A maker of garden machines, selling through dealers, needs a robotic lawn mower with satellite guidance. Its buyers are schools, small hotels and owners of large gardens. They won't bury a boundary wire, and their lawns have slopes, ridges and hollows. Mowing is by day only, in any weather, and one person must be able to carry the machine. The dealer replaces worn cutters and the battery with hand tools.

The mower backs onto the maker's present dock. This has a guide tongue 90 mm wide and two sprung contacts 130 mm apart, 157 mm above the ground. It charges a pack of 25.9 V nominal at up to 29.4 V and 8 A.

The maker assembles and tests in its own hall. It buys from foundries, forges, machine shops, sheet-metal and press shops, extruders, plastics and rubber moulders, electronics assemblers, finishers and catalogue houses.

| Need | Target or limit |
|---|---|
| Volume | 3,000 a year |
| Lawn | 3,500 m² in two 12-hour days |
| Cut | at least 220 mm wide; height set by the machine, from 25 mm or less to 55 mm or more |
| Running time | 3.25 h per charge at a mean 75 W |
| Slope | 35% |
| Uneven ground | all wheels stay down with one on a 50 mm bump |
| Contact ahead | noticed at a push of 30 N or less |
| Safety | EN 50636-2-107; cutters at rest within 2 s of a lift or stop |
| Protection | IP45 |
| Size | 750 long, 520 wide, 370 mm high at most |
| Mass | 18 kg at most, with battery |
| Works cost | 900 euros at most |

# The design

I start with the forces. At the 18 kg limit a 35% slope pulls back with 18 × 9.81 × 0.33 = 58 N, and soft grass adds perhaps 17 N. On two wheels of 126 mm radius that is 4.7 Nm each. The battery must hold 75 W × 3.25 h = 244 Wh. Twenty-one 18650 cells, seven in series, give 25.9 V × 10.35 Ah = 268 Wh and suit the dock.

**Keeping four wheels on the lawn**

Two driven wheels and two casters let me steer by wheel speed alone, with no steering gear. The large wheels go at the back and the casters in front.

A rigid frame fails on the 50 mm bump: one wheel hangs, and if it is a driven one the mower stops on the slope. I could hang the casters on a rocking beam. With casters 320 mm apart its ends would move 25 mm up and down under the shell, so the shell would have to stand higher by as much, and a bearing would sit low in wet grass. So I split the mower into a rear and a front body that twist on a lengthwise joint. The bump needs 9° at the casters. Rubber buffers stop the twist at 10°, which is 320 × sin 10° = 56 mm.

The joint is an aluminium tube in two acetal bushes. Held level in the air, the front body (about 7 kg, centred some 180 mm ahead of the joint's front face) bends it there with 12 Nm. The front bush's middle is 16 mm behind that face and 48 mm ahead of the rear one's, so it carries 69 N × (196 + 48) / 48 = 350 N, or 0.8 MPa on 32 × 14 mm. The journal is 31.84 mm, so that it still runs freely in frost. The bore of 22 mm takes all leads between the bodies; a solid pin would leave them flexing outside in the grass.

The battery hangs behind the axle, where it loads the driven wheels. I estimate that they carry 70% of the weight. Slope and grass together then ask for a grip of 75 / (0.7 × 177 × 0.94) = 0.64, which lugged rubber tyres must prove on wet grass.

The wheel drives are bought: 42 mm brushless gearmotors, 150:1, rated at 8 Nm with 15 Nm peak. At 190° a second the mower does 0.42 m/s. The wheel's middle is 45 mm outside the gear flange, so half the mower's weight bends the gear's nose with 88 N × 45 mm = 4 Nm. The supplier has to confirm its bearings for that, with shocks on top.

**A disc that yields to stones**

Two small discs would mow closer to the edges, but need two motors, two seals and two drivers. The cost aim decides for one disc with a 250 mm cut. It hangs between axle and casters, with its blade tips about 90 mm inside the front comb and the side skirts.

A rigid cutter would pass a stone's blow straight to the motor shaft. I use six stainless blades 0.6 mm thick that swing on spacers between a moulded disc and a skid ring. At 2,400 rpm the tips run at 31 m/s, and the mower advances 1.7 mm per blade against a cutting edge of 11 mm. The 125 W motor is rated at 0.5 Nm.

For the height, motor and disc ride together in a cup on two guides. A Tr8×2 screw stands between the guides and in line with them, so its push adds nothing to the tilt from the motor's weight, which hangs 52 mm away. The moving parts weigh about 16 N and the drive is rated at 150 N. The screw is self-locking, so holding a height takes no current. The cut runs from 20 to 65 mm, and a rubber bellows closes the gap round the cup.

**Finding the way, and noticing trouble**

The antenna needs open sky. The rear roof already carries the display and stop button, so the antenna gets its own housing above the front body. A mast would break the height limit; the low module ends at 327 mm.

A bar across the nose carries three ultrasonic sensors and a camera. It stands on four rubber mounts of 6 N/mm each, and Hall sensors report 1 mm of travel. That is 24 N for a push at the middle and less at the ends.

Each caster drops 12 mm when the nose is lifted, which a Hall sensor sees. The carrying handle opens a reed switch after 6° of swing. Handle and stop button act directly in the relay's circuit. The dropped relay lays 1.5 ohm across the drive rail and shorts the blade motor's windings, which brakes the disc.

**What the volume pays for**

At 3,000 a year, injection moulds pay. Thermoformed shells would need separate screw posts and sealing rims. The two tubs, wheel discs and cutting disc are glass-filled polypropylene, which is stiff, cheap and takes up hardly any water. Covers in the sun are ASA. Moulding asks for draft, so the flanges of gears and joint get upright seats standing out of the sloping walls.

Cost also settles the wheels. One wheel disc, turned over, makes both halves of a wheel, so a single mould makes 12,000 a year. The caster halves work the same way. Brackets and forks are cut and bent from stainless sheet without tools of their own. The 18,000 blades a year justify a stamping tool.

Closed-cell foam, 3 mm squeezed to 2, seals the housings. The screws of both bodies and of the bar come from below through hollow posts, so their heads stay outside the sealed space.

**Threading and closing**

The front body is built complete with lift, casters' stems and bar, then its tube slides into the rear body and a collar secures it. Plugs up to 15 mm pass the bore before a slit bush closes round the 13 mm bundle. The driver board goes in, with the logic board 25 mm above it. Both tops are wired with slack leads before they close. The casters follow the front top, then come the wheels, the battery and finally the cutting disc.

The battery comes out downwards after four screws. For new blades, six screws free the skid ring, and the disc can stay on. A single blade then takes six screws instead of one, but the ring covers the shanks and glides over stubble.

**Against the brief**

- Volume: met; the processes suit 3,000 a year.
- Lawn: 0.42 m/s × 0.25 m is 378 m²/h. With 1.7 h of charging per 3.25 h run and a quarter lost to overlap and turns, two days give about 4,500 m². Met by calculation; the losses are to be tested.
- Cut: met, 250 mm wide and 20 to 65 mm high. The mower is 464 mm wide, so about 107 mm stays uncut along a wall. At the lowest cut the hub screws clear the ground by only 14.5 mm.
- Running time: 268 Wh / 75 W = 3.6 h, met with a new pack. Once wear has taken 9% of its capacity it falls short, so I ask the buyer whether 3.25 h must hold for a worn pack too; that would take more cells. The mean draw is to be tested.
- Slope: the motors' torque is enough; grip and gear bearings are to be tested. If the tyres slip, they need coarser lugs, or the axle more of the weight.
- Bump: met on a gentle rise; the twist allows 56 mm at the casters and more at the driven wheels. Steeper bumps are to be tested, because the noses of the casters' hoops, the front comb and the skirts hang only 40, 41 and 38 mm above the ground and can touch them first. A steep 50 mm bump is higher than all three, so there I expect a miss. Raising the comb and skirts would bare the blades, so I ask the buyer how steep the bumps are.
- Contact: missed below the bar; on the bar a slow push is noticed at a nominal 24 N. The rubber's spread and its stiffening in the cold are to be measured; if they lead past 30 N, the Hall sensors must trip at less than 1 mm. Objects lower than 120 mm (146 mm at the ends) pass under the bar and push on the comb or the casters, where only the wheel currents show them; that is to be tested. A child's foot is that low, so the bar needs an apron over its full width that meets it before the comb and casters do. How low it can hang over bumps has to be worked out. A push that low also tips the bar and lifts its Hall sensors away from their magnets, which can hide the travel, so the 30 N must be tested at the apron's lower edge. At 18 kg a full-speed hit carries 1.6 J and the mounts take 0.2 J before the buffers meet, so the controller slows the mower to 0.14 m/s, or 0.18 J, when the ranging sensors see something ahead. What they miss is still hit at full speed; the force of that hit must be worked out, and if it can injure, the bar needs more travel or the mower a lower speed. Nothing looks sideways or back; there only wheel currents and the gyro show a collision.
- Safety: to be tested. With the 1.5 ohm alone I estimate 1.8 s to stop the disc, and this depends on its drag. With only 0.2 s in hand I can't rely on drag, so the dropped relay also shorts the blade motor's windings. The motor's maker has to confirm that it stands the current, and the first samples must be timed. A tail lifted by anything but the handle shows only in the wheel currents and the gyro; if these prove too slow, it needs a lift switch. The standard's other demands, such as keeping feet from the blades, aren't shown yet and need its full tests.
- IP45: to be tested.
- Dock: met; the recess is at least 92 mm wide, with contacts 130 mm apart and 157 mm above the ground.
- Size: met, about 670 × 464 × 327 mm.
- Mass: met, 15.8 kg. One person can carry that by the tail handle, whose hinge still needs a load test.
- Works cost: not costed, so the 900 euros aren't shown; parts, tools and assembly must be priced and added up before release. The single disc, shared wheel and caster mouldings and bought gearmotors serve it.

**Open points**

The model that follows lacks the apron under the bar, and this holds up its release.

How steep the bumps are must be settled before release too, because it also limits how low the apron can hang. So must the works cost, the running time asked of a worn pack, and the current that the blade motor stands when its windings are shorted.

design.py (build123d, millimetres) builds the pieces and their assembly, and ends with product, the parts list, where each made piece names the folder of its shop programs. Its other words: bodies: what moves as one, the first standing still; joins: how the copies of a body hold; joints: a tree, each at 0 in the pose drawn; stops: copies that meet at the end of a range; couples: gears, screws, belts and cables; rolls: how it runs on the floor; cables: drawn only; order: each copy with the way it comes from, and how far; show: about six seconds of the product at work; along: threaded on before the wire is fixed; slings: cloth or cord fast to two bodies; bends: pressed aside as the other moves; yearly: how many are made in a year; spec: the ratings, loads, sizes and flows of such a product; drives: what moves each axis; unit: two parts of one bought reducer or screw. Part 1 of 4:

FILE: design.py
"""Articulated robotic lawn mower with satellite guidance. The rear axle lies along x, the nose points to -y, the left side is +x."""

import math
from functools import cache

from build123d import *


# Mouldings. An outline is a list of corners (x, y, radius); both() adds its mirror half.
WALL = 3
DRAFT = 1
TUB_DRAFT = 0.6
FOAM, GASKET = 3, 2  # seals as cut and as squeezed
CORD, GROOVE = 1.5, 1.15  # O-rings and the depth of their grooves
MAGNET_SEAT, SEAT_D, INSERT_D, INSERT_L = 6.1, 12, 5, 8  # for magnets, plain bushes and M4 inserts
PILOT_SMALL, PILOT = 2.3, 3.1  # for 2.9 and 3.9 thread-forming screws
CLEAR = {3: 3.4, 4: 4.5, 5: 5.5, 6: 6.6}
SIDES = (1, -1)

# Axes
AXLE_Z = 126
WHEEL_X = 192
PIVOT_Z, TWIST = 134, 10  # body joint
BLADE_Y, BLADE_R = -178, 125
CUT_LOW, CUT, CUT_HIGH = 20, 45, 65
CASTER_X, CASTER_Y, CASTER_R, TRAIL, DROP = 160, -340, 48, 28, 12

# Drive wheels
TYRE_W, RIM_R, LUGS, BEAD = 39, 111, 18, 4
DISC_SCREWS, DISC_SCREW_R, DISC_SEAT = 8, 88, 10.5
CAP_R, CAP_TOP = 25, 25
HUB_SCREW_R, HUB_L, HUB_FLANGE, HEX = 17.5, 24, 10, 12
GEAR_D, GEAR_L, GEAR_SOCKET, PAD_X = 42, 118, 75, 147  # 42 mm planetary gearmotor, with a socket sunk into its can
FLANGE_D, FLANGE_T, FLANGE_SCREW_R, FLANGE_SEAL = 68, 8, 26.5, 59  # screwed on from outside, so the seal lies round the screws
FLANGE_BORE, NUT_PLATE_W, NUT_PLATE_T = GEAR_D + 0.4, 50, 3

# Rear body
REAR_PLAN = [(149, -62, 8), (149, 135, 8), (112, 161, 150), (66, 181, 40)]
REAR_TUB = [(146, -52, 8), (146, 123, 8), (80, 159, 20)]
REAR_FLOOR = [(-70, 200), (-70, 114), (-38, 88, 10), (44, 88, 5), (50, 100, 4), (130, 113, 50), (200, 113), (200, 200)]
REAR_SEAM = 172
REAR_RIM = REAR_SEAM - GASKET
ROOF_R, DECK_Z = 152, 211
FIN_X, FIN_PITCH, FINS, TAIL_Z = 82, 9, 8, 113
NOTCH_X, NOTCH_Y, DOCK_X, TAIL_Y = 74, 162, 47, 180
BAY, BAY_Z = (96, 48, 132), 152
REAR_SCREWS = [(118, -37, 222), (52, -37, 222), (131, 86, 188), (34, 143, 174)]  # x, y, height of the joint
REAR_CUP, REAR_HOLE = 10.4, 4.8  # room for the cover's bosses and screws (ISO 273 coarse), as tub and cover shrink differently
TAIL_CUP = 9.8  # the two cups in the tail are slots of this width, which keep the cover clear of the handle
POST_TIES = [(0, -15), (0, -15), (15, 0), (0, 14)]  # a rib from each screw post to the wall
CONTACT_X, CONTACT_Z, CONTACT_T, CONTACT_SUNK = 65, 157, 4, 1
CONTACT_SLOT = CONTACT_T + 0.3  # room for the plated shank and its sealant
LINTEL_Z, SCOOP = 161, [(52, 183), (36, 174, 20)]  # the lintel is scooped for the fingers
HANDLE_Y, HANDLE_Z, HANDLE_TOP, GRIP_Z, ARM_X, GRIP_SEAM = 176, 175, 213, 201, 60, 50  # hinged behind the grip, so a lift swings it out; 28 mm for the fingers
HANDLE_SWING = (-1.4, 102)
HANDLE_PIN_SEAT, HANDLE_PIN_X = 3.96, 50  # blind seat for a 4 mm pin, whose outer end the cover shuts in
HANDLE_MAGNET, REED, REED_AT = (-40, 207), (24, 6, 6), (-45, 155.7)  # 6 degrees of swing open the stop circuit
LID_PLAN = [(73, -50, 2), (73, 128, 18), (37, 135, 12), (29, 149, 6)]
LID_UNDER, LID_OVER, LID_PIN_Y, LID_PIN_D, KNUCKLE_X = 2, 5, -56, 3, 60
TRIM_OUT, TRIM_IN, TRIM_T = [(85, -61, 3), (85, 139, 26), (0, 150, 300)], [(73.6, -70, 3), (73.6, 128.6, 18), (0, 142, 200)], 3.5
TRIM_SCREWS = [(79.3, -20), (79.3, 70), (52, 138)]
STOP_Y, STOP_FLOOR, STOP_TOP, STOP_R, STOP_TRAVEL = -17, 266, 287, 21, 3
KEY_AT, KEY_WELL, KEY_D, KEY_L = (51, 6), 32, 19, 32  # main switch under the lid
DISPLAY_TILT, DISPLAY_R, DRAIN_X, DRAIN_Z = 33, 141, 45, 220.5
RAIN = (5, 153.5)
CATCH, CATCH_Z, VENT = (0, 124), 214.5, (0, 141)  # the lid's magnets and the membrane vent
GUARD_R, GUARD_TILT, GUARD_HALF, GUARD_X = 144, 26, 54, 232  # mudguard: radius, lean and half of its arc, outer edge
GUARD_RIBS, GUARD_SCREW_R = (-28, 25), 133

# Battery and boards
BATTERY_Y, BATTERY, BATTERY_Z = 90, (93, 39), 87.5
CELL_D, CELL_L, CELL_PITCH, CELL_PAD = 18.5, 65, 19, 2  # the largest 18650; the pad is squeezed by a quarter
BATTERY_SCREWS = [(82, 62), (82, 118)]
PLUG_X, PLUG_FOAM, PLUG_RECESS = 79, 1.5, 1
PLUG_GLUE = 0.1  # gap round the battery plug in its lid
BOARD_Y, BOARD_Z, BOARD_T, STACK = 82, 170, 1.6, 25
DRIVER_BOARD, LOGIC_BOARD, BOARD_HOLES, BOARD_RESTS = (184, 88), (122, 72), (54, 30), (88, 27)
BAR_BOARD, BAR_HOLES, BAR_BOARD_AT = (90, 36), (39, 12), (0, -447, 136)

DRIVER_PLUGS = {"battery": (85, 8), "key": (66.5, 18), "charge": (85, 34), "left": (82, -14), "right": (-82, -14), "blade": (-22, -31), "blade signals": (-2, -37), "lift": (26, -33.5),
                "stop": (-80, 10), "handle": (-80, 34), "link": (0, 38)}
LOGIC_PLUGS = {"bar": (42, -29), "receiver": (-42, -29), "left drop": (30, -29), "home": (19, -29), "right drop": (-30, -29), "display": (-40, 0), "rain": (30, 29), "link": (0, 29)}
SENSOR_PLUGS = {"left": (30, 0), "right": (-30, 0), "camera": (16, -11), "centre": (-16, -11), "logic": (0, 11), "left bump": (38, 0), "right bump": (-38, 0)}

# Body joint
TUBE_D, TUBE_BORE, BUSH_D, BUSH_L, BUSH_FLANGE = 32, 22, 36, 14, 2
PIVOT_PAD, HOUSING_L, HOUSING_FLANGE, TUBE_FLANGE, TUBE_SCREW_R, COLLAR_L, COLLAR_R, END_PLAY = -53, 62, 4, 7, 18.5, 12, 23, 0.4
FACE_SEAL, JOURNAL_SEAL, JOURNAL_SEAL_AT = 26, 29.5, -16
JOURNAL_D, JOURNAL_GROOVE_D = TUBE_D - 0.16, 29.7  # runs free in the pressed-in bushes, also in frost
HARNESS_D = 13
HARNESS = {"blade": (0, -3.7, 5.5), "blade signals": (3.7, -3.9, 2.5), "lift": (4.3, -0.9, 4), "receiver": (-4.3, -0.9, 4), "bar": (0, 1.2, 4),
           "left drop": (0, 5, 2.5), "right drop": (-3.3, 3.5, 2.5), "home": (3.3, 3.5, 2.5)}  # x, z from the axis; diameter
BUFFER, BUFFER_Z = (60, -60.5), REAR_RIM - WALL - 14

# Front body
BACK_Y = -66
FRONT_PLAN = [(78, BACK_Y, 9), (78, -303, 72), (211, -303, 29), (211, -364, 29), (0, -404, 500)]
FLOOR_Z, FRONT_RIM, HOOD_Z, TUB_WALL = 112, 158, 206, 4
SUMP, SUMP_Z = (70, -368, -292), 98
SHELF_PLAN = [(108, BACK_Y - 0.5, 6), (139, -98, 90), (150, -136, 8), (214, -132, 7), (217, -205, 500), (212, -273, 14), (186, -283, 8), (180, -325, 7)]
DOME = [(0, 163), (135, 152, 8), (146, 124, 12), (300, 124)]  # radius about the blade, height
SKIRT_X, SKIRT_Z, ARCH_Z = 197, 38, 69
ARCHES = [(-168, 26), (-201, 27), (-235, 27)]  # middle, width
COMB_PITCH, COMB_TOOTH, COMB_Z, COMB_ARCH = 34, 8, 41, 68
COMB_SCREWS, COMB_FOOT = [(9, -385.5), (60, -382), (100, -375.5)], (112, 23, 4)  # the foot's length, width and thickness
FRONT_SCREWS = [(62, -84), (64, -128), (64, -228), (126, -318), (193, -334), (84, -366)]
SEAT_RIB_X, SEAT_RIB_Z = 21, 150  # ribs tie the body joint's seat to the second screw posts, and these to the side walls
HOOD_LIP, HOOD_TONGUE, TONGUE_L = 0.45, 3.8, 4  # the hood's foot covers the tub's rim, and a tongue inside it keeps the two walls in line
COVER_PLAN = [(80, BACK_Y + 1, 9), (80, -301, 70), (213, -301, 30), (213, -365, 30), (86, -389, 14), (70, -404, 14), (0, -407, 400)]
COVER_Z, COVER_TOP, COVER_SLOPE = 197, 215, 0.8
COVER_SCREW, NOSE_SCREW = (132, -350), (0, -323)
HUMP_PLAN, HUMP_Z, HUMP_KNEE, HUMP_SLOPE = [(68, -40, 12), (68, -290, 300), (51, -389, 42)], 239, -268, 8.5
BADGE_PLAN, BADGE_Y, BADGE_H = [(0, 45, 40), (30, 38, 11), (41, 22, 14), (32, -37, 12), (0, -41, 60)], -323, 5
CABLE_Y = -112

# Satellite module
SAT_PLAN = [(68, -74, 22), (68, -258, 26), (0, -267, 250)]
SAT_Y, SAT_Z, SAT_TOP, SAT_CROWN = -166, 271, 307, 700
CAP_PLAN, CAP_Z, CAP_DRAFT = [(60, -81, 28), (60, -245, 30), (0, -252, 250)], 327, 32
PEDESTAL, PEDESTAL_RIBS = [(59, -80, 24), (59, -238, 26), (0, -244, 250)], 6
NECK, NECK_SCREWS, SAT_SCREWS = (37, -232, -92), [(24, -106), (24, -218)], [(46, -116), (46, -206)]
RECEIVER_HOLES, RECEIVER_Z, ANTENNA_HOLES, ANTENNA_Z = (18, 28), 252, (44, 16), 282

# Sensor bar
BAR_PLAN = [(209, -372, 7), (209, -456, 20), (0, -507, 750)]
BAR_BACK = [(69, -412, 10), (87, -395.5, 10)]
BAR_Z, BAR_END_Z, BAR_SEAM, BAR_TOP, BAR_STEP = 120, 146, 209, 230, (120, 145)
SENSOR_Z, SENSOR_D, CORNER_X, EYE_X, WINDOW = 190, 22, 178, 20, (100, 28)
BAR_RIM = BAR_SEAM - GASKET
BAR_SCREWS = [(197, -432), (100, -415), (72, -466)]
BAR_PANELS = [(-25, 25), (80, 112), (-112, -80)]  # sunk into the floor's front edge
BRACKET_X, BRACKET_T, BRACKET_HOLES, BRACKET_Z, SHELF_Z = 172, 3, (-14, 8), 131, BAR_END_Z - 1
# The bar floats on four rubber mounts, 24 N/mm in all; two Hall sensors report 1 mm of travel, and two buffers end it
MOUNTS, MOUNT_D, MOUNT_H, MOUNT_BASE = [(-10, -27), (-10, -63)], 15, 20, 6  # on a bracket's shelf
BUMP, BUMP_PULL, BUMP_MAGNET, BUMP_SENSOR, BUMP_BUFFER = 4, 1.9, (11, -20), (11, -23), (180, 186)
CONDUIT_Y, CONDUIT_Z, CONDUIT_D = -417, 142, 14

# Casters
FORK_T, FORK_BEND, FORK_IN, FORK_TOP = 3, 5, 39, 107
FORK_LEG = [(-15, 99), (-15, 88, 16), (4, 66, 24), (3, 35, 9), (45, 33, 14), (45, 62, 14), (15, 80, 22), (15, 99)]
HOOP_T, HOOP_Z, HOOP_NOSE, HOOP_RIDGE, HOOP_SCREW = 4, 47, -48, 1.5, (12, 46)
ROLLER_R, ROLLER_W, BEARING_AT = 43, 25, 17
STEM_D, STEM_TUBE, STEM_TOP, SENSOR_AT = 10, 150, 171, 175  # grease between the two bushes seals the stem

# Blade lift
LEAD_Y, LEAD, NUT_SCREW_R = -52, 2, 8
GUIDE, POST, ROD_D, ROD_Z, BRIDGE_Z, BRIDGE_T = (22, LEAD_Y), (56, 0), 10, 120, 196, 3  # the lead screw stands between the guides, in line with them
CUP_R, CUP_Z, CUP_FLANGE = 40, 68, 146
MOTOR_D, MOTOR_L, MOTOR_SCREW_R, SHAFT_D, SHAFT_L = 68, 72, 27, 10, 23.5
BOSS_D, BOSS_L, BLADE_SCREW_R = 40, 16, 14
BELLOWS_R, BELLOWS_SCREW_R, BELLOWS_T = (44, 54), 70, 1.5
BELLOWS_FLANGE, BEAD_R, LIP_R, LIP_GAP, MOTOR_SEAL = 1.7, 63.5, 33, 1.2, 62
LIFT_MOTOR_HOLES = [(9, -9), (9, 24)]
HOME, SENSOR_HOLES = (39, -32), 8

# Cutting disc, with heights from the plane of the cut
CUTTER_R, CUTTER_HUB_R, CUTTER_DISH, HUB_PLATE_T = 110, 23, 10, 2
CUTTER_T, CUTTER_RIM_T, CUTTER_WEB, CUTTER_RIM, CUTTER_CONE = 2.5, 2, 1.5, 3.1, (61, 79)  # wall and underside at the hub and at the rim; radii of the cone
SKID_BORE_R, SKID_KNEE_R, SKID_R, SKID_DRAIN_R, SKID_DRAIN_D = 54, 80, 107, 103.5, 2.5
SKID_T, SKID_GAP, SKID_PLAY, SKID_HOLE, SKID_RECESS, SKID_STOP = 2, 1.5, 0.4, 5.8, 11.5, 9  # the holes are ISO 273 coarse
BLADES, BLADE_PIVOT_R, BLADE_W, BLADE_SHANK, BLADE_EDGE, BLADE_NOTCH, CRANK_AT = 6, 89, 18, 15, 11, 3, 19.5
BLADE_T, BLADE_LAND, BEVEL, CRANK, CRANK_ANGLE, CRANK_R = 0.6, 0.05, 20, 1.5, 35, 1
SPACER_D, SPACER_L, BLADE_PLAY, BLADE_SWING, BLADE_INSERT_D = 10, 3, 0.2, 90, 6  # the play is on the diameter and on each face


def tan(degrees):
    return math.tan(math.radians(degrees))


def polar(r, degrees):
    return r * math.cos(math.radians(degrees)), r * math.sin(math.radians(degrees))


def ring_of(r, count=4, start=45):
    return [polar(r, start + 360 * k / count) for k in range(count)]


def paired(points):
    """Each point and its mirror image."""
    return [(s * p[0], *p[1:]) for p in points for s in SIDES]


def corners(x, y, middle=0):
    return paired([(x, middle - y), (x, middle + y)])


def both(half):
    return half + [(-p[0], *p[1:]) for p in reversed(half) if p[0]]


def oblong(x, y0, y1, r):
    return both([(x, y0, r), (x, y1, r)])


def corner_arcs(points, by=0.0, z=0.0):
    """Start, middle, end, centre and angle of each corner's arc, with the outline moved inward by so much."""
    spots = [Vector(p[0], p[1], z) for p in points]
    turn = math.copysign(1, sum(a.cross(b).Z for a, b in zip(spots, spots[1:] + spots[:1])))
    arcs = []
    for k, spot in enumerate(spots):
        into, away = (spot - spots[k - 1]).normalized(), (spots[(k + 1) % len(spots)] - spot).normalized()
        bend = math.atan2(into.cross(away).Z, into.dot(away))
        left = Vector(-into.Y - away.Y, into.X + away.X).normalized()
        spot += left * (turn * by / math.cos(bend / 2))
        r = points[k][2] if len(points[k]) > 2 else 0
        r = r and max(r - by * turn * math.copysign(1, bend), 0.3)
        reach, centre = r * abs(math.tan(bend / 2)), spot + left * math.copysign(r / math.cos(bend / 2), bend)
        arcs.append((spot - into * reach, centre - left * math.copysign(r, bend), spot + away * reach, centre, math.degrees(bend) * bool(r)))
    return arcs


def outline(points, by=0.0, z=0.0):
    """A face from corners (x, y, radius)."""
    arcs, edges = corner_arcs(points, by, z), []
    for arc, following in zip(arcs, arcs[1:] + arcs[:1]):
        edges += [Edge.make_three_point_arc(*arc[:3])] if arc[4] else []
        edges += [Edge.make_line(arc[2], following[0])] if (arc[2] - following[0]).length > 1e-6 else []
    return Face(Wire(edges))


def tower(points, z0, z1, draft=DRAFT, by=0.0):
    """An outline at z0, extruded to z1 and narrowing by the draft; its walls are planes and cones."""
    if not draft:
        return Solid.extrude(outline(points, by, z0), (0, 0, z1 - z0))
    far = by + abs(z1 - z0) * tan(draft)
    pairs = list(zip(corner_arcs(points, by, z0), corner_arcs(points, far, z1)))
    faces = [outline(points, by, z0), outline(points, far, z1)]
    for (a, b), (c, d) in zip(pairs, pairs[1:] + pairs[:1]):
        faces.append(Face(Wire.make_polygon([a[2], c[0], d[0], b[2]])))
        if a[4] and math.dist(tuple(a[3])[:2], tuple(b[3])[:2]) < 1e-6:
            faces.append(Face.revolve(Edge.make_line(a[0], b[0]), abs(a[4]), Axis(a[3], (0, 0, a[4]))))
        elif a[4]:
            faces.append(Face.make_surface_from_curves(Edge.make_three_point_arc(*a[:3]), Edge.make_three_point_arc(*b[:3])))
    return Solid(Shell(faces)).fix()


def along_x(points, x0, x1, by=0.0):
    """An outline in (y, z), extruded from x0 to x1."""
    return Solid.extrude(Plane.YZ.offset(x0) * outline(points, by), (x1 - x0, 0, 0))


def along_y(points, y0, y1, by=0.0):
    """An outline in (x, z), extruded from y0 to y1."""
    return Solid.extrude(Plane.XZ.offset(-y0) * outline(points, by), (0, y1 - y0, 0))


def turned(points, by=0.0):
    """An outline in (r, z), revolved about z."""
    return Solid.revolve(Plane.XZ * outline(points, by), 360, Axis.Z)


def block(x0, x1, y0, y1, z0, z1):
    return Solid.make_box(abs(x1 - x0), abs(y1 - y0), abs(z1 - z0), Plane((min(x0, x1), min(y0, y1), min(z0, z1))))


def peg(d, z0, z1, draft=0.0, at=(0, 0)):
    """A round of diameter d at z0, narrowing toward z1 by the draft."""
    plane, length = Plane((at[0], at[1], z0), z_dir=(0, 0, z1 - z0)), abs(z1 - z0)
    return Solid.make_cone(d / 2, d / 2 - length * tan(draft), length, plane) if draft else Solid.make_cylinder(d / 2, length, plane)


def rod(d, start, way, length):
    return Solid.make_cylinder(d / 2, length, Plane(start, z_dir=way))


def rib(a, b, z0, z1, t=2.0):
    """A drafted rib from a to b, t thick at its root z0."""
    across = Vector(a[1] - b[1], b[0] - a[0]).normalized() * (t / 2)
    return tower([(p[0] + s * across.X, p[1] + s * across.Y) for p, s in ((a, 1), (b, 1), (b, -1), (a, -1))], z0, z1, TUB_DRAFT)


def blended(solid, r, way=1):
    """The solid with the rim of its top (or, with way -1, its bottom) rounded."""
    count = {}
    for face in solid.faces():
        if face.normal_at().Z * way > 0.3:
            for edge in face.edges():
                count[edge] = count.get(edge, 0) + 1
    return solid.solid().fillet(r, [edge for edge, n in count.items() if n == 1])


def place(origin, way=(0, 0, 1), x=None):
    """The location that puts a piece's z along way."""
    return Plane(origin, x_dir=x or ((0, 1, 0) if abs(way[0]) > 0.9 else Vector(0, 0, 1).cross(Vector(way)) if abs(way[2]) < 0.9 else (1, 0, 0)), z_dir=way).location


UP, DOWN, AHEAD, ASTERN = (0, 0, 1), (0, 0, -1), (0, -1, 0), (0, 1, 0)
CUT_OUT, KEEP = Mode.SUBTRACT, Mode.INTERSECT


def chimney(at, z0, z1, cup=9.8, hole=CLEAR[4], slot=0):
    """A hollow post from the floor at z0 that holds a screw's head under z1, with a cup for the cover's boss: the post and its bore. slot: the cup's width along y, if it is oblong."""
    slope = (z1 - z0) * tan(TUB_DRAFT)
    post = peg(13 + 2 * slope, z0 + 1, z1 + 2, TUB_DRAFT, at)
    seat = Pos(*at) * tower(oblong(cup / 2, -slot / 2, slot / 2, slot / 2), z1, z1 + 3, 0) if slot else peg(cup, z1, z1 + 3, 0, at)
    return post, [peg(8.6 + 2 * slope, z0 - 1, z1 - WALL, TUB_DRAFT, at), peg(hole, z1 - 4, z1 + 1, 0, at), seat]


def pilot(z0, z1, at, d=PILOT):
    """A cored hole for a thread-forming screw that goes in at z0."""
    return peg(d + 0.15, z0, z1, TUB_DRAFT, at)


def insert_hole(z0, z1, at):
    """The seat of an insert that goes in upward from z0, and the core hole behind it."""
    return peg(INSERT_D, z0 - 1, z0 + INSERT_L, 0, at) + peg(INSERT_D - 0.6, z0, z1, TUB_DRAFT, at)


def groove(bore):
    """The groove of a face O-ring, from z = 0 up."""
    return turned([(bore / 2 - 0.1, 0), (bore / 2 + 2, 0), (bore / 2 + 2, GROOVE), (bore / 2 - 0.1, GROOVE)])


def foam_ring(points, edges, thickness=FOAM):
    """A self-adhesive gasket between two offsets of an outline."""
    outer, inner = (outline(points, by) for by in edges)
    with BuildPart() as gasket:
        extrude(outer - inner, thickness, dir=UP)
    return gasket.part


def boss(d, z0, z1, at):
    """A drafted boss from its root z0 to its tip z1, d across at the tip."""
    return peg(d + 2 * abs(z1 - z0) * tan(TUB_DRAFT), z0, z1, TUB_DRAFT, at)


# ---------------------------------------------------------------- Rear body


def roof(by=0.0):
    """All that lies under the rear roof: an arc about the axle that runs out into the tail deck."""
    apex, nose = polar(ROOF_R / math.cos(math.radians(38.5)), 81.5), polar(ROOF_R / math.cos(math.radians(5)), 125)
    foot = (ROOF_R - (DECK_Z - AXLE_Z) * math.sin(math.radians(43))) / math.cos(math.radians(43))
    side = [(nose[0], 100), (nose[0], AXLE_Z + nose[1]), (apex[0], AXLE_Z + apex[1], ROOF_R), (foot, DECK_Z, 40), (230, DECK_Z), (230, 100)]
    return along_x(side, -200, 200, by)


def roof_z(y, by=0.0):
    return max(p.Z for p, _ in roof(by).find_intersection_points(Axis((0, y, 0), UP)))


DISPLAY = Pos(0, 0, AXLE_Z) * Rot(-DISPLAY_TILT, 0, 0) * Pos(0, 0, DISPLAY_R)
LID_PIN_Z = AXLE_Z + math.sqrt((ROOF_R + (LID_UNDER + LID_OVER) / 2) ** 2 - LID_PIN_Y**2)
MUDGUARD = Pos(0, 0, AXLE_Z) * Rot(-GUARD_TILT, 0, 0)
GUARD_SCREWS = [(y, AXLE_Z + z) for y, z in (polar(GUARD_SCREW_R, 90 - GUARD_TILT - a) for a in GUARD_RIBS)]


def cover_side(z, by=0.0):
    """How far out the rear cover's side wall stands at height z."""
    return REAR_PLAN[0][0] - by - (z - REAR_SEAM) * tan(TUB_DRAFT)


def handle_notch(by=0.0):
    return tower(oblong(NOTCH_X + 1.5, NOTCH_Y - 0.5, 220, 3), 230, REAR_SEAM - 10, TUB_DRAFT, -by)


def key_drain(by=0.0):
    """A channel from the key's well into the button's."""
    way = Vector(*KEY_AT) - Vector(0, STOP_Y)
    return Plane((0, STOP_Y, 0), x_dir=way.cross(Vector(UP)), z_dir=UP) * tower(oblong(2.5, 20, way.length, 1), 290, STOP_FLOOR - by, 2, -by)


@cache
def rear_cover_body(by=0.0):
    with BuildPart() as body:
        add(tower(both(REAR_PLAN), REAR_SEAM - by, 290, TUB_DRAFT, by))
        add(roof(by), mode=KEEP)
        add(blended(body.part, 5 - by), mode=Mode.REPLACE)
        add(handle_notch(by), mode=CUT_OUT)
        add(peg(60 + 2 * by, 290, STOP_FLOOR - by, 2, (0, STOP_Y)), mode=CUT_OUT)
        add(tower(oblong(2.5, -70, STOP_Y - 20, 1), 290, STOP_FLOOR - by, 2, -by), mode=CUT_OUT)  # drains the button's well
        add([peg(KEY_WELL + 2 * by, 290, STOP_FLOOR - by, 2, KEY_AT), key_drain(by)], mode=CUT_OUT)
        add([Pos(s * DRAIN_X, 0, 0) * tower(oblong(3, 110, 130, 1), 240, DRAIN_Z - by, 2, -by) for s in SIDES], mode=CUT_OUT)  # drain the display's well
        add(tower(oblong(58, 43, 113, 6), 280, 205, DRAFT, -by) - DISPLAY * block(-99, 99, -99, 99, -99, -by), mode=CUT_OUT)  # display well
    return body.part


def make_rear_cover():
    with BuildPart() as cover:
        add(rear_cover_body())
        add(rear_cover_body(WALL), mode=CUT_OUT)
        posts = [boss(9.4, roof_z(y, 1), z, (x, y)) for x, y, z in paired(REAR_SCREWS)]
        seats = [(x, y, roof_z(y) - TRIM_T) for x, y in paired(TRIM_SCREWS)]
        posts += [boss(13, z + 8, z - 2.5, (x, y)).fuse(boss(6, z, z - 11, (x, y))) for x, y, z in seats]
        posts.append(boss(13, CATCH_Z + 8, CATCH_Z - 2, CATCH).fuse(boss(10, CATCH_Z, CATCH_Z - 5, CATCH)))
        add([(post & roof(1)) for post in posts])
        add([peg(11.2, CATCH_Z + 10, CATCH_Z, 2, CATCH), peg(MAGNET_SEAT, CATCH_Z, CATCH_Z - 3, 0, CATCH)], mode=CUT_OUT)
        add([insert_hole(z, roof_z(y, 5), (x, y)) for x, y, z in paired(REAR_SCREWS)], mode=CUT_OUT)
        add([s for x, y, z in seats for s in (peg(9.2, z + 10, z, DRAFT, (x, y)), pilot(z + 1, z - 9, (x, y), PILOT_SMALL))], mode=CUT_OUT)
        add([tower([(s * 46, -60, 1), (s * 59, -60, 1), (s * 59, -52, 1), (s * 46, -52, 1)], 262, 275) & (roof(-4) - roof(1)) for s in SIDES])  # hinge lugs
        add([Pos(0, STOP_Y, STOP_FLOOR) * turned([(r - 1.2, -0.5), (r + 1.2, -0.5), (r + 0.4, 0.8), (r - 0.4, 0.8)]) for r in (23.5, 26.5)])  # ridges round the button
        add([peg(d + 0.2, STOP_FLOOR + 1, STOP_FLOOR - 4, 0, p) for d, p in ((16, (0, STOP_Y)), (KEY_D, KEY_AT))], mode=CUT_OUT)
        add(peg(12, 260, 235, 2, (0, DISPLAY.position.Y)), mode=CUT_OUT)
        add(tower(both([(33, 150.3, 1), (27, 157.5, 3), (7, 157.5, 1), (5.5, 166)]), DECK_Z + 1, DECK_Z - 1, 10), mode=CUT_OUT)  # rain pan and its spout
        add([peg(CLEAR[3], DECK_Z, DECK_Z - 4, 0, p) for p in paired([RAIN])], mode=CUT_OUT)
        add([rod(CLEAR[4], (s * 143.5, y, z), (s, 0, 0), 8) for y, z in GUARD_SCREWS for s in SIDES], mode=CUT_OUT)
    return cover.part


REAR_GASKET, REAR_GASKET_EDGES = both(REAR_PLAN[:3] + [(NOTCH_X + 1, 176.5, 3), (NOTCH_X + 1, NOTCH_Y, 2)]), (0.3, 4.5)


def make_rear_gasket():
    return foam_ring(REAR_GASKET, REAR_GASKET_EDGES)


def battery_bay(by=0.0):
    return tower(oblong(BAY[0] + 1, BAY[1], BAY[2], 6), 80, BAY_Z + by, TUB_DRAFT, -by)


@cache
def rear_tub_body(by=0.0):
    with BuildPart() as body:
        add(tower(both(REAR_TUB), REAR_RIM + by, 80, TUB_DRAFT, by))
        add(along_x(REAR_FLOOR, -160, 160, by), mode=KEEP)
        add(blended(body.part, 4 - by, -1), mode=Mode.REPLACE)
        add(battery_bay(by), mode=CUT_OUT)
        add(tower(oblong(DOCK_X, 110, 200, 3), 100, BAY_Z + by, TUB_DRAFT, -by), mode=CUT_OUT)
        add(tower(oblong(21, -22, 38, 3), 80, 102 + by, 3, -by), mode=CUT_OUT)  # ribbed channel under the pivot
    return body.part


def rear_floor_z(y):
    return min(p.Z for p, _ in along_x(REAR_FLOOR, -1, 1).find_intersection_points(Axis((0, y, 0), UP)))


def rear_chimneys():
    return [chimney((x, y), BAY_Z, z, REAR_CUP, REAR_HOLE, TAIL_CUP) if abs(x) < DOCK_X else chimney((x, y), rear_floor_z(y) - 6, z, REAR_CUP, REAR_HOLE) for x, y, z in paired(REAR_SCREWS)]


def flange_holes():
    """The bore and four screw holes of a gear or pivot flange, through a wall under z = 0."""
    return [peg(FLANGE_BORE, 1, -6.5), *(peg(CLEAR[4], 1, -6.5, 0, p) for p in ring_of(FLANGE_SCREW_R))]


GEAR_PLACES = [place((s * PAD_X, 0, AXLE_Z), (s, 0, 0), (0, s, 0)) for s in SIDES]
HOUSING = place((0, PIVOT_PAD, PIVOT_Z), AHEAD)


def flange_pads(top, more=0.0, out=0.0):
    """Upright seats for the two gear flanges and the pivot's, standing out of the drafted walls."""
    r = FLANGE_D / 2 + 0.5 + more
    gear, pivot = ([(-r, z - r, r - 0.1), (r, z - r, r - 0.1), (r, top), (-r, top)] for z in (AXLE_Z, PIVOT_Z))
    return [*(along_x(gear, s * (PAD_X - 2.6), s * (PAD_X + out)) for s in SIDES), along_y(pivot, PIVOT_PAD + 2.6, PIVOT_PAD - out)]


def contact_slot(side):
    """The slot for a charging contact's shank, and the recess in which its head lies."""
    x = side * CONTACT_X
    recess = along_y([(x - 4, REAR_RIM), (x - 4, CONTACT_Z - 12, 3), (x + 4, CONTACT_Z - 12, 3), (x + 4, REAR_RIM)], TAIL_Y - 0.1 - CONTACT_SUNK, 220)
    return [block(x - CONTACT_SLOT / 2, x + CONTACT_SLOT / 2, 154, 220, CONTACT_Z - 5, CONTACT_Z + 5), recess]


def make_rear_tub():
    with BuildPart() as tub:
        add(rear_tub_body())
        add(tower(both(REAR_PLAN), REAR_RIM, REAR_RIM - WALL, 2))
        behind = tower(both(REAR_PLAN), REAR_RIM - 1, TAIL_Z + 0.5, DRAFT, 0.6)
        fins = [rib((s * x, 112), (s * x, 190), REAR_RIM - 1, TAIL_Z - 1, 3) for x in range(FIN_X, FIN_X + FINS * FIN_PITCH, FIN_PITCH) for s in SIDES]
        add([(fin & behind) - battery_bay() for fin in fins])
        tail = oblong(NOTCH_X, 150, TAIL_Y, 3)
        hollows = [tower([(s * (DOCK_X + 2.4), 140, 2), (s * (NOTCH_X - 2.6), 140, 2), (s * (NOTCH_X - 2.6), TAIL_Y - 2.6, 2), (s * (DOCK_X + 2.4), TAIL_Y - 2.6, 2)], TAIL_Z, REAR_RIM - WALL, TUB_DRAFT) for s in SIDES]
        lintel = tower(both(SCOOP), REAR_RIM + 1, BAY_Z - 2, TUB_DRAFT, -3.2)
        dock = [tower(oblong(DOCK_X, 110, 200, 3), 100, BAY_Z, TUB_DRAFT), tower(oblong(DOCK_X - 0.6, 140, 182, 2), BAY_Z - 1, REAR_RIM - WALL, TUB_DRAFT) - lintel]
        dock.append(along_y(both([(DOCK_X - 0.6, BAY_Z - 1), (DOCK_X - 0.8, LINTEL_Z, 5)]), 165, 200))
        add(tower(tail, REAR_RIM, TAIL_Z + 0.5, TUB_DRAFT).cut(*hollows, *dock))
        add(tower(both(SCOOP), BAY_Z, REAR_RIM + 1, TUB_DRAFT, -0.2), mode=CUT_OUT)
        add([rib((-22, y), (22, y), 103, 89, 2.2) for y in range(-10, 30, 9)])
        add([along_x([(98, 112), (106, 90, 3), (120, 90, 3), (122, 114)], s * 135, s * 150) & rib((s * 143.2, 90), (s * 143.2, 130), 114, 89, 3.4) for s in SIDES])  # skids
        add(flange_pads(REAR_RIM - 1))
        add(rear_tub_body(WALL), mode=CUT_OUT)
        add([post & along_x(REAR_FLOOR[1:-1] + [(200, 300), (-70, 300)], -160, 160, 1) for post, _ in rear_chimneys()])
        ties = [rib((s * x, y), (s * (x + dx), y + dy), 90, REAR_RIM - 1, 3.2) for (x, y, _), (dx, dy) in zip(REAR_SCREWS, POST_TIES) for s in SIDES]
        add([tie & rear_tub_body(1) for tie in ties])
        add([boss(d, BAY_Z + 2, BOARD_Z, p) for d, spots in ((8, BOARD_HOLES), (4, BOARD_RESTS)) for p in corners(*spots, BOARD_Y)])
        add([boss(10, BAY_Z + 2, BAY_Z + 12, p) for p in paired(BATTERY_SCREWS)])
        add([boss(6, BAY_Z + 2, BAY_Z + 11, (PLUG_X, BATTERY_Y + s * 16)) for s in SIDES])
        add([rib((s * 97, 60), (s * 144, 60), 100, 150, 2.6) & rear_tub_body(1) for s in SIDES])
        add([rib((s * (ARM_X - 2.65), 165), (s * (ARM_X - 2.65), 179), REAR_RIM - 1, 187, 4.4) for s in SIDES])  # handle ears
        add([rib((s * (HANDLE_PIN_X - 2), HANDLE_Y), (s * (ARM_X - 0.5), HANDLE_Y), REAR_RIM - 1, HANDLE_Z + 4.5, 8.4) for s in SIDES])
        add([bore for _, bores in rear_chimneys() for bore in bores], mode=CUT_OUT)
        add([peg(4, BOARD_Z, BAY_Z + WALL, 0, p) for p in corners(*BOARD_HOLES, BOARD_Y)], mode=CUT_OUT)
        add([insert_hole(BAY_Z, BAY_Z + 9.8, p) for p in paired(BATTERY_SCREWS)], mode=CUT_OUT)
        add([pilot(BAY_Z + 11, BAY_Z + 2.5, (PLUG_X, BATTERY_Y + s * 16), PILOT_SMALL) for s in SIDES], mode=CUT_OUT)
        add(block(PLUG_X - 6.5, PLUG_X + 6.5, BATTERY_Y - 11, BATTERY_Y + 11, BAY_Z - 1, BAY_Z + 4), mode=CUT_OUT)
        add(peg(12.2, BAY_Z - 1, BAY_Z + 4, 0, VENT), mode=CUT_OUT)
        add([p * hole for p in (*GEAR_PLACES, HOUSING) for hole in flange_holes()], mode=CUT_OUT)
        add([rod(HANDLE_PIN_SEAT, (s * HANDLE_PIN_X, HANDLE_Y, HANDLE_Z), (s, 0, 0), ARM_X - HANDLE_PIN_X) for s in SIDES], mode=CUT_OUT)
        add([cut for s in SIDES for cut in contact_slot(s)], mode=CUT_OUT)
    return tub.part


NUT_PLATE = oblong(NUT_PLATE_W / 2, -NUT_PLATE_W / 2, NUT_PLATE_W / 2, 6)


def make_nut_plate():
    """Slid over a gearmotor or the pivot's housing inside the tub, it takes the four screws of that flange."""
    with BuildPart() as plate:
        extrude(outline(NUT_PLATE), NUT_PLATE_T, dir=UP)
        add([peg(FLANGE_BORE, 0, NUT_PLATE_T), *(peg(4, 0, NUT_PLATE_T, 0, p) for p in ring_of(FLANGE_SCREW_R))], mode=CUT_OUT)
    return plate.part


def lid_plan(by=0.0):
    return tower(both(LID_PLAN), 205, 290, TUB_DRAFT, by)


def hinge_hole(side, d, length):
    return rod(d, (side * KNUCKLE_X, LID_PIN_Y, LID_PIN_Z), (side, 0, 0), length)


def rain_slots():
    return [tower([(x - 1.3, 137, 1), (x + 1.3, 137, 1), (x + 1.3, 146, 1), (x - 1.3, 146, 1)], 222, 212) for x in range(-21, 22, 6)]


def make_display_lid():
    with BuildPart() as lid:
        add(lid_plan(-0.2))
        add([tower([(s * KNUCKLE_X, LID_PIN_Y), (s * 72, LID_PIN_Y), (s * 72, -45), (s * KNUCKLE_X, -45)], 260, 290, TUB_DRAFT) for s in SIDES])
        add(roof(-LID_OVER) - roof(-LID_UNDER), mode=KEEP)
        add(tower(oblong(32, -90, STOP_Y + 32, 31), 295, 260, 2), mode=CUT_OUT)
        add([hinge_hole(s, 6.4, 14.2) for s in SIDES])
        add([hinge_hole(s, LID_PIN_D + 0.2, 15) for s in SIDES] + rain_slots(), mode=CUT_OUT)
        add([boss(3, DECK_Z + 7, DECK_Z - 4, p) & (roof(-LID_UNDER - 1) - roof()) for p in paired([(30, 131)])])  # feet
        add(boss(9, CATCH_Z + 9, CATCH_Z + 0.5, CATCH) & roof(-LID_UNDER - 1))
        add(peg(MAGNET_SEAT, CATCH_Z, CATCH_Z + 3.5, 0, CATCH), mode=CUT_OUT)
    return lid.part

def make_lid_surround():
    seats = [(x, y, roof_z(y) - TRIM_T) for x, y in paired(TRIM_SCREWS)]
    with BuildPart() as trim:
        add(tower(both(TRIM_OUT), 205, 290, TUB_DRAFT, -0.4))
        add(tower(both(TRIM_IN), 290, 205, TUB_DRAFT, -1.2), mode=CUT_OUT)
        knuckles = [hinge_hole(s, 9.6, 30) - roof() for s in SIDES]
        add((roof(-TRIM_T) - roof()).fuse(*knuckles), mode=KEEP)
        add(tower(oblong(40.5, 120, 160, 2), 230, 205, 5) - roof(0.3 - LID_UNDER), mode=CUT_OUT)
        add([hinge_hole(s, LID_PIN_D - 0.04, 30) for s in SIDES], mode=CUT_OUT)
        add([boss(8.4, z + 9, z, (x, y)) & roof(-1) for x, y, z in seats])
        add([s for x, y, z in seats for s in (peg(6.4, z + 13, z + 2.5, DRAFT, (x, y)), peg(3.2, z - 1, z + 3, 0, (x, y)))], mode=CUT_OUT)
    return trim.part


STOP_SKIRT = STOP_FLOOR + STOP_TRAVEL - STOP_TOP  # the skirt lands on the well's floor and takes a blow off the switch


def make_stop_button():
    with BuildPart() as button:
        add(turned([(0, 0), (STOP_R - 0.3, -1, 4), (STOP_R, STOP_SKIRT), (STOP_R - 2, STOP_SKIRT), (STOP_R - 2.3, -3.3, 2), (5.7, -2.6), (5.5, -10), (4.05, -10), (3.98, -2.5), (0, -2.5)]))
    return button.part


HANDLE = place((0, HANDLE_Y, 0), AHEAD)  # x across, y up and z forward from the pins
HANDLE_FRONT, HANDLE_BACK, HANDLE_WALL = HANDLE_Y - NOTCH_Y - 0.6, HANDLE_Y - TAIL_Y, 2.8


def handle_face(foot):
    return both([(ARM_X + 0.1, GRIP_Z, 4), (ARM_X + 0.1, foot, 3.2), (NOTCH_X - 0.5, foot, 3.2), (NOTCH_X - 0.5, HANDLE_TOP, 3.5)])


def handle_body(by=0.0):
    face = handle_face(HANDLE_Z + HANDLE_BACK)
    return blended(tower(face, 0, HANDLE_FRONT, TUB_DRAFT, by), 1.2) + blended(tower(face, 0, HANDLE_BACK + by, TUB_DRAFT, by), 3 - by, -1)


def make_handle():
    """Smooth where the fingers bear, and cored from the side that faces the cover."""
    floor = HANDLE_BACK + HANDLE_WALL
    foot = [(ARM_X + HANDLE_WALL, HANDLE_Z - 1.4, 1), (NOTCH_X - 0.5 - HANDLE_WALL, HANDLE_Z - 1.4, 1), (NOTCH_X - 0.5 - HANDLE_WALL, HANDLE_Z + 9, 1), (ARM_X + HANDLE_WALL, HANDLE_Z + 9, 1)]
    with BuildPart() as handle:
        add(HANDLE * handle_body())
        add([HANDLE * (block(x - 0.3, x + 0.3, GRIP_Z - 1, HANDLE_TOP + 1, HANDLE_BACK, HANDLE_FRONT) - handle_body(0.4)) for x in (GRIP_SEAM, -GRIP_SEAM)], mode=CUT_OUT)
        add(HANDLE * tower(handle_face(HANDLE_Z + 1.5), HANDLE_FRONT + 1, floor, TUB_DRAFT, HANDLE_WALL), mode=CUT_OUT)
        add([HANDLE * tower([(s * x, z, r) for x, z, r in foot], HANDLE_FRONT + 1, 4.4, TUB_DRAFT, 0.3) for s in SIDES], mode=CUT_OUT)
        add([HANDLE * rib((x, GRIP_Z + 2), (x, HANDLE_TOP - 2), floor - 1, HANDLE_FRONT - 1, 2) for x in (-20, 0, 20, 40)])
        add(HANDLE * boss(8.6, floor - 1, HANDLE_FRONT, HANDLE_MAGNET))
        add([HANDLE * hole for hole in (peg(MAGNET_SEAT, HANDLE_FRONT, HANDLE_FRONT - 3, 0, HANDLE_MAGNET), peg(5, HANDLE_FRONT, floor, TUB_DRAFT, HANDLE_MAGNET))], mode=CUT_OUT)
        add(rod(4.3, (-80, HANDLE_Y, HANDLE_Z), (1, 0, 0), 160), mode=CUT_OUT)
    return handle.part


def mudguard_body(by=0.0):
    """The mudguard's skin as a drum about the axle, with its two ribs."""
    with BuildPart() as body:
        add(Rot(0, 90, 0) * turned([(0, 120), (GUARD_R - by, 120), (GUARD_R - by, 212, 50 - by), (GUARD_R - 11 - by * 1.1, 240), (0, 240)]))
        for angle, rise, width, reach in zip(GUARD_RIBS, (7, 2.5), (15, 19), (218, 220)):
            pad = tower([(120, -width / 2 - 6), (reach + 6, -width / 2 - 2, 7), (reach + 6, width / 2 + 2, 7), (120, width / 2 + 6)], GUARD_R - 10, GUARD_R + 2, 35, -4.2)
            crest = along_y([(120, 100), (120, GUARD_R + rise), (reach, GUARD_R + 1), (240, GUARD_R - 4), (240, 100)], -30, 30)
            wedge = along_x([(-width / 2 - 5, GUARD_R - 7), (width / 2 + 5, GUARD_R - 7), (width / 2 - 6, GUARD_R + 9), (-width / 2 + 6, GUARD_R + 9)], 120, reach - by) & crest
            add(Rot(-angle, 0, 0) * Pos(0, 0, -by) * (wedge if rise > 3 else pad))
    return body.part


def make_mudguard_left():
    tip = GUARD_R * math.sin(math.radians(GUARD_HALF))
    plan = [(140, -tip + 23), (156, -tip + 23, 3), (160, -tip, 20), (GUARD_X, -tip, 36), (GUARD_X, tip, 34), (160, tip, 20), (156, tip - 23, 3), (140, tip - 23)]
    wall = MUDGUARD.inverse() * along_y([(0, 0), (cover_side(0), 0), (cover_side(400), 400), (0, 400)], -300, 300)
    with BuildPart() as guard:
        add(mudguard_body())
        add(mudguard_body(2.5), mode=CUT_OUT)
        flange = along_y([(140, 60), (150.8, 60), (151.8, 160), (140, 160)], -tip + 25, tip - 25) & mudguard_body(1)
        add(flange - rod(2 * (GUARD_SCREW_R - 7), (130, 0, 0), (1, 0, 0), 40))
        add(tower(plan, 60, 160, TUB_DRAFT), mode=KEEP)
        add(wall, mode=CUT_OUT)
        add([rod(CLEAR[4], (140, *polar(GUARD_SCREW_R, 90 - a)), (1, 0, 0), 14) for a in GUARD_RIBS], mode=CUT_OUT)
    return guard.part


def make_mudguard_right():
    with BuildPart() as guard:
        add(make_mudguard_left().mirror(Plane.YZ))
    return guard.part


CONTACT_HALF = [(3, 10, 2), (-CONTACT_SUNK, 10), (-CONTACT_SUNK, 4.9), (-29, 4.9), (-30.5, 3.15), (-36, 3.15, 1)]  # head, shank and solder tag
CONTACT_PIN_D, CONTACT_PIN_AT = 3, -25.7  # a cross pin behind the tub's wall
CONTACT = CONTACT_HALF + [(x, -y, *r) for x, y, *r in reversed(CONTACT_HALF)]


def make_charging_contact():
    with BuildPart() as contact:
        extrude(outline(CONTACT), CONTACT_T, dir=UP)
        add(peg(CONTACT_PIN_D, -1, CONTACT_T + 1, 0, (CONTACT_PIN_AT, 0)), mode=CUT_OUT)
    return contact.part


def battery_body(by=0.0):
    return blended(tower(oblong(BATTERY[0], -BATTERY[1], BATTERY[1], 6), BAY_Z - WALL + by, BATTERY_Z + by, TUB_DRAFT, by), 4 - by, -1)


BATTERY_POSTS = [(x, y - BATTERY_Y) for x, y in paired(BATTERY_SCREWS)]


def battery_chimneys():
    return [(peg(13, BATTERY_Z + 1, BAY_Z - WALL, TUB_DRAFT, p), [peg(9, BATTERY_Z - 1, BAY_Z - 2 * WALL, TUB_DRAFT, p), peg(CLEAR[4], BAY_Z - 7, BAY_Z, 0, p)]) for p in BATTERY_POSTS]


def make_battery_case():
    with BuildPart() as case:
        add(battery_body())
        add(battery_body(2.5), mode=CUT_OUT)
        add([post for post, _ in battery_chimneys()])
        add([rib((x, y), (x * 1.14, y), BATTERY_Z + 2, BATTERY_Z + 30, 1.8) for x, y in corners(68.3, 30.5)])
        add([rib((x, y), (x, y * 1.1), BATTERY_Z + 2, BATTERY_Z + 30, 1.8) for x, y in corners(40, 33.6)])
        add([bore for _, bores in battery_chimneys() for bore in bores], mode=CUT_OUT)
    return case.part


PLUG_GASKET, PLUG_GASKET_EDGES = oblong(10.5, -15, 15, 5), (0.2, 4)


def make_plug_gasket():
    return foam_ring(PLUG_GASKET, PLUG_GASKET_EDGES, PLUG_FOAM)


def make_battery_lid():
    plan = oblong(BATTERY[0], -BATTERY[1], BATTERY[1], 6)
    with BuildPart() as lid:
        add(tower(plan, 0, WALL, 2))
        add(tower(plan, 0, -2, 2, 2.7) - tower(plan, 1, -3, 0, 4.2))
        add([peg(CLEAR[4], -3, 4, 0, p) for p in BATTERY_POSTS] + [peg(14.2, -3, 0, 0, p) for p in BATTERY_POSTS], mode=CUT_OUT)
        add([block(PLUG_X - 6 - PLUG_GLUE, PLUG_X + 6 + PLUG_GLUE, -10 - PLUG_GLUE, 10 + PLUG_GLUE, -1, 4), Pos(PLUG_X, 0, 0) * tower(PLUG_GASKET, WALL, WALL - PLUG_RECESS, 2)], mode=CUT_OUT)
    return lid.part


def board(size, holes, pegs=()):
    with BuildPart() as plate:
        with BuildSketch():
            RectangleRounded(*size, 3)
            with Locations(*corners(*holes)):
                Circle(1.6, mode=CUT_OUT)
            for at in pegs:
                with Locations(at):
                    Circle(1.5, mode=CUT_OUT)
        extrude(amount=BOARD_T)
    return plate.part


def make_driver_board():
    x, y = DRIVER_PLUGS["lift"]
    return board(DRIVER_BOARD, BOARD_HOLES, [(x, y - 5.82)])  # the lying socket's peg


def make_logic_board():
    return board(LOGIC_BOARD, BOARD_HOLES)


def make_sensor_board():
    return board(BAR_BOARD, BAR_HOLES)


# ---------------------------------------------------------------- Drive wheels (z outward from the wheel's middle)

DISC_FACE = [(10, 3), (CAP_R + 0.8, 3), (CAP_R + 0.85, 6), (CAP_R + 1.4, 7), (34, 7), (35.5, 8.3), (38, 8.3), (39.5, 7), (73, 7, 2), (79, 13, 2), (97, 13, 1.5), (100, 30, 1), (103, 30, 0.6), (103.4, TYRE_W, 1), (RIM_R - 0.5, TYRE_W, 1), (RIM_R, BEAD)]
DISC_BACK = [(RIM_R - 2.5, BEAD), (RIM_R - 3, TYRE_W - 2.5), (105.7, TYRE_W - 2.5), (105.3, 27.5), (102.2, 27.5), (99.2, 10, 2), (80.3, 10), (74.3, 4), (29.3, 4), (29, 0), (10, 0)]
DISC_CLEAR = ring_of(DISC_SCREW_R, DISC_SCREWS, 90 / DISC_SCREWS)
DISC_PILOTS = ring_of(DISC_SCREW_R, DISC_SCREWS, -90 / DISC_SCREWS)


LEDGE = [(CAP_R + 0.1, 5.75), (CAP_R + 1.5, 5.75), (CAP_R + 1.5, 7), (CAP_R + 0.6, 7), (CAP_R + 0.1, 6.4)]  # holds the cap's bead
LEDGE_WINDOW = [(CAP_R + 0.1, -1), (CAP_R + 1.9, -1), (CAP_R + 1.8, 5.75), (CAP_R + 0.1, 5.75)]


def three_sectors(section):
    return [Rot(0, 0, a) * (turned(section) & block(0, 40, -4, 4, -2, 9)) for a in range(0, 360, 120)]


def make_wheel_disc():
    """Both sides of a wheel: turned over, its screw holes meet its pilot holes."""
    with BuildPart() as disc:
        add(turned(DISC_FACE + DISC_BACK))
        under = turned([(27, 0), (96, 0), (96, 12), (80, 12), (74, 5.5), (27, 5.5)])
        add([rib((x * 28 / DISC_SCREW_R, y * 28 / DISC_SCREW_R), (x, y), 12, 0, 2) & under for x, y in DISC_CLEAR + DISC_PILOTS])
        add([boss(8.5, 11, 0, p) for p in DISC_CLEAR + DISC_PILOTS] + [boss(12, 11, DISC_SEAT - 2.5, p) for p in DISC_CLEAR])
        add([s for p in DISC_CLEAR for s in (peg(8.2, 14, DISC_SEAT, 2, p), peg(4.3, -1, 12, 0, p))], mode=CUT_OUT)
        add([peg(4, 14, 12.3, 20, p) for p in DISC_PILOTS], mode=CUT_OUT)  # dimples between the screws
        add(three_sectors(LEDGE))
        add(three_sectors(LEDGE_WINDOW), mode=CUT_OUT)
        add([pilot(-1, DISC_SEAT, p) for p in DISC_PILOTS] + [peg(CLEAR[5], -1, 4, 0, p) for p in ring_of(HUB_SCREW_R)], mode=CUT_OUT)
    return disc.part


def make_tyre():
    pocket = both([(19, TYRE_W + 2), (14, 7, 10)])
    with BuildPart() as tyre:
        add(turned([(104, 0), (121, 0), (AXLE_Z - 1, 2, 1), (AXLE_Z, 8, 30), (AXLE_Z, TYRE_W - 1, 1.5), (RIM_R - 0.3, TYRE_W - 1), (RIM_R - 0.3, BEAD * 1.2), (104, BEAD * 1.2)]))
        hollow = along_y(pocket, 100, 140) - turned([(0, 0), (122.5, 0), (118, TYRE_W + 3), (0, TYRE_W + 3)])
        add([Rot(0, 0, 360 / LUGS * (k + 0.25) - 90) * hollow for k in range(LUGS)], mode=CUT_OUT)
    return tyre.part


def make_hub_cap():
    with BuildPart() as cap:
        add(turned([(0, CAP_TOP), (19, CAP_TOP - 0.8), (19.2, CAP_TOP - 1.3), (19.9, CAP_TOP - 1.3), (20.1, CAP_TOP - 0.8), (CAP_R - 0.5, CAP_TOP - 1, 3), (CAP_R, 5.8), (CAP_R + 0.6, 5.2), (CAP_R + 0.6, 4.4), (CAP_R - 0.2, 3), (CAP_R - 2, 3), (CAP_R - 2.5, CAP_TOP - 3, 1), (0, CAP_TOP - 2)]))
    return cap.part


HUB = [(0, 0), (12.5, 0), (13, 0.5), (13, HUB_L - HUB_FLANGE, 1), (CAP_R - 0.7, HUB_L - HUB_FLANGE), (CAP_R - 0.2, HUB_L - HUB_FLANGE + 0.5), (CAP_R - 0.2, HUB_L - 0.5), (CAP_R - 0.7, HUB_L), (0, HUB_L)]


def make_wheel_hub():
    with BuildPart() as hub:
        add(turned(HUB))
        with BuildSketch():
            RegularPolygon(HEX / 2, 6, major_radius=False)
            with Locations(*ring_of(HUB_SCREW_R)):
                Circle(2.5)
        extrude(amount=HUB_L, mode=CUT_OUT)
    return hub.part


# ---------------------------------------------------------------- Body joint (z forward along the pivot)

HOUSING_BACK = HOUSING_FLANGE - HOUSING_L
COLLAR_Y = PIVOT_PAD - HOUSING_BACK + BUSH_FLANGE + END_PLAY
TUBE_L = math.ceil(COLLAR_Y) + COLLAR_L - BACK_Y


def make_pivot_housing():
    front = HOUSING_FLANGE
    with BuildPart() as housing:
        add(turned([(BUSH_D / 2, front), (FLANGE_D / 2, front), (FLANGE_D / 2, 0), (GEAR_D / 2, 0), (GEAR_D / 2 - 0.65, HOUSING_BACK), (BUSH_D / 2, HOUSING_BACK)]))
        add([groove(FLANGE_SEAL), *(peg(CLEAR[4], -1, front + 1, 0, p) for p in ring_of(FLANGE_SCREW_R))], mode=CUT_OUT)
        add(block(-20, 20, REAR_RIM - WALL - PIVOT_Z - 0.3, FLANGE_D, -1, front + 1), mode=CUT_OUT)  # a flat under the tub's rim clocks it
    return housing.part


TUBE = [(TUBE_BORE / 2, 0), (22, 0), (22.5, -0.5), (22.5, -TUBE_FLANGE), (JOURNAL_D / 2, -TUBE_FLANGE), (JOURNAL_D / 2, 1 - TUBE_L), (JOURNAL_D / 2 - 1, -TUBE_L), (TUBE_BORE / 2 + 1, -TUBE_L), (TUBE_BORE / 2, 1 - TUBE_L)]
JOURNAL_GROOVE = (JOURNAL_SEAL_AT - 1.1, JOURNAL_SEAL_AT + 1.1)
COLLAR_SCREW_Y = COLLAR_Y + COLLAR_L / 2


def make_pivot_tube():
    with BuildPart() as tube:
        add(turned(TUBE))
        add(peg(TUBE_D, *JOURNAL_GROOVE) - peg(JOURNAL_GROOVE_D, *JOURNAL_GROOVE), mode=CUT_OUT)
        add([peg(4, 0, -TUBE_FLANGE, 0, p) for p in ring_of(TUBE_SCREW_R)], mode=CUT_OUT)
        add(rod(5, (0, 0, BACK_Y - COLLAR_SCREW_Y), ASTERN, TUBE_D), mode=CUT_OUT)
    return tube.part


COLLAR = [(TUBE_D / 2, 0), (COLLAR_R - 0.5, 0), (COLLAR_R, 0.5), (COLLAR_R, COLLAR_L - 0.5), (COLLAR_R - 0.5, COLLAR_L), (TUBE_D / 2, COLLAR_L)]


def make_pivot_collar():
    with BuildPart() as collar:
        add(turned(COLLAR))
        add(rod(CLEAR[5], (0, 0, COLLAR_L / 2), ASTERN, TUBE_D), mode=CUT_OUT)
    return collar.part


# ---------------------------------------------------------------- Front body

WAIST_Z = FLOOR_Z + 4  # the front tub's widest line
HOOD_FOOT = FRONT_RIM + GASKET
ROD_PLACES = [(x, BLADE_Y + y) for x, y in paired([GUIDE, POST])]
PIVOT = place((0, BACK_Y, PIVOT_Z), AHEAD)
RING_PLACES = [(x, BLADE_Y + y) for x, y in ring_of(BELLOWS_SCREW_R)]
GUARD_MOUTH = both([(SKIRT_X + 1, 10), (SKIRT_X - 1, WAIST_Z, 5)])
NOSE_ANGLE = math.degrees(math.atan2(FRONT_PLAN[3][1] - FRONT_PLAN[4][1], FRONT_PLAN[3][0]))


def bracket_place(side):
    """On the wing's front wall, under the bar: x along the wall, -y away from it."""
    y = FRONT_PLAN[4][1] + BRACKET_X * tan(NOSE_ANGLE) + 0.1
    return Pos(side * BRACKET_X, y, SHELF_Z) * Rot(0, 0, side * NOSE_ANGLE)


@cache
def guard_body(by=0.0):
    """The blade guard's skin: a dome about the blade that runs out into a shelf and a skirt on each side."""
    (_, top), knee, foot, (far, shelf) = DOME
    lean = math.hypot(1, (knee[1] - foot[1]) / (foot[0] - knee[0])) * (foot[0] - knee[0]) / (knee[1] - foot[1])
    side = [(0, top - by), (knee[0] - by * (lean - 0.36), knee[1] - by * 0.95, knee[2] - by), (foot[0] - by * (lean - 0.39), shelf - by, foot[2] + by), (far, shelf - by), (far, 20), (0, 20)]
    return (Pos(0, BLADE_Y, 0) * turned(side) & tower(both(SHELF_PLAN), SKIRT_Z - by, 170, TUB_DRAFT, by - 0.6)).solid()


def front_room(by=0.0):
    with BuildPart() as room:
        add(blended(tower(both(FRONT_PLAN), 180, FLOOR_Z + WALL - by, TUB_DRAFT, TUB_WALL - 0.7 - by), 1 + by, -1))
        add(blended(tower(oblong(*SUMP, 14), FLOOR_Z + 4, SUMP_Z + WALL - by, 12, WALL - by), 2 + by, -1))
    return room.part


def arches(side):
    """The gaps between the teeth of a side comb."""
    gaps = [[(y - w / 2 - 1, 20), (y + w / 2 + 1, 20), (y + w / 2 - 0.5, ARCH_Z, 12.5), (y - w / 2 + 0.5, ARCH_Z, 12.5)] for y, w in ARCHES]
    gaps.append([(-300, 20), (-264, 20), (-266, 58, 3), (-284, 88), (-300, 88)])
    return [along_x(gap, side * 190, side * 260) for gap in gaps]


@cache
def guard_holes():
    """The drain holes in the left half of the guard: rings in the dome, slots in its wall, a patch in the shelf."""
    holes = []
    for k, r in enumerate((89, 98, 107, 116, 125)):
        spots = [polar(r, 4.5 * (n + k % 2 / 2)) for n in range(-14, 14)]
        holes += [peg(5.2, 165, 145, 1, (x, BLADE_Y + y)) for x, y in spots if x > 84 + max(-y - 55, 0) ** 2 / 60 and y < 100]
    slot = tower([(131, -2.9, 2.4), (143, -2.9, 2.4), (143, 2.9, 2.4), (131, 2.9, 2.4)], 156, 126)
    holes += [Pos(0, BLADE_Y, 0) * Rot(0, 0, 4.5 * n) * slot for n in range(-9, 11)]
    for k, x in enumerate(range(205, 160, -8)):
        spots = [(x, -262 - 3 * k + 9.5 * n - 1.75 * (k % 2)) for n in range(12)]
        holes += [peg(5.6, 126, 119, 1, p) for p in spots if math.dist(p, (0, BLADE_Y)) > 178 and p[1] < -160 - 17 * k]
    return holes
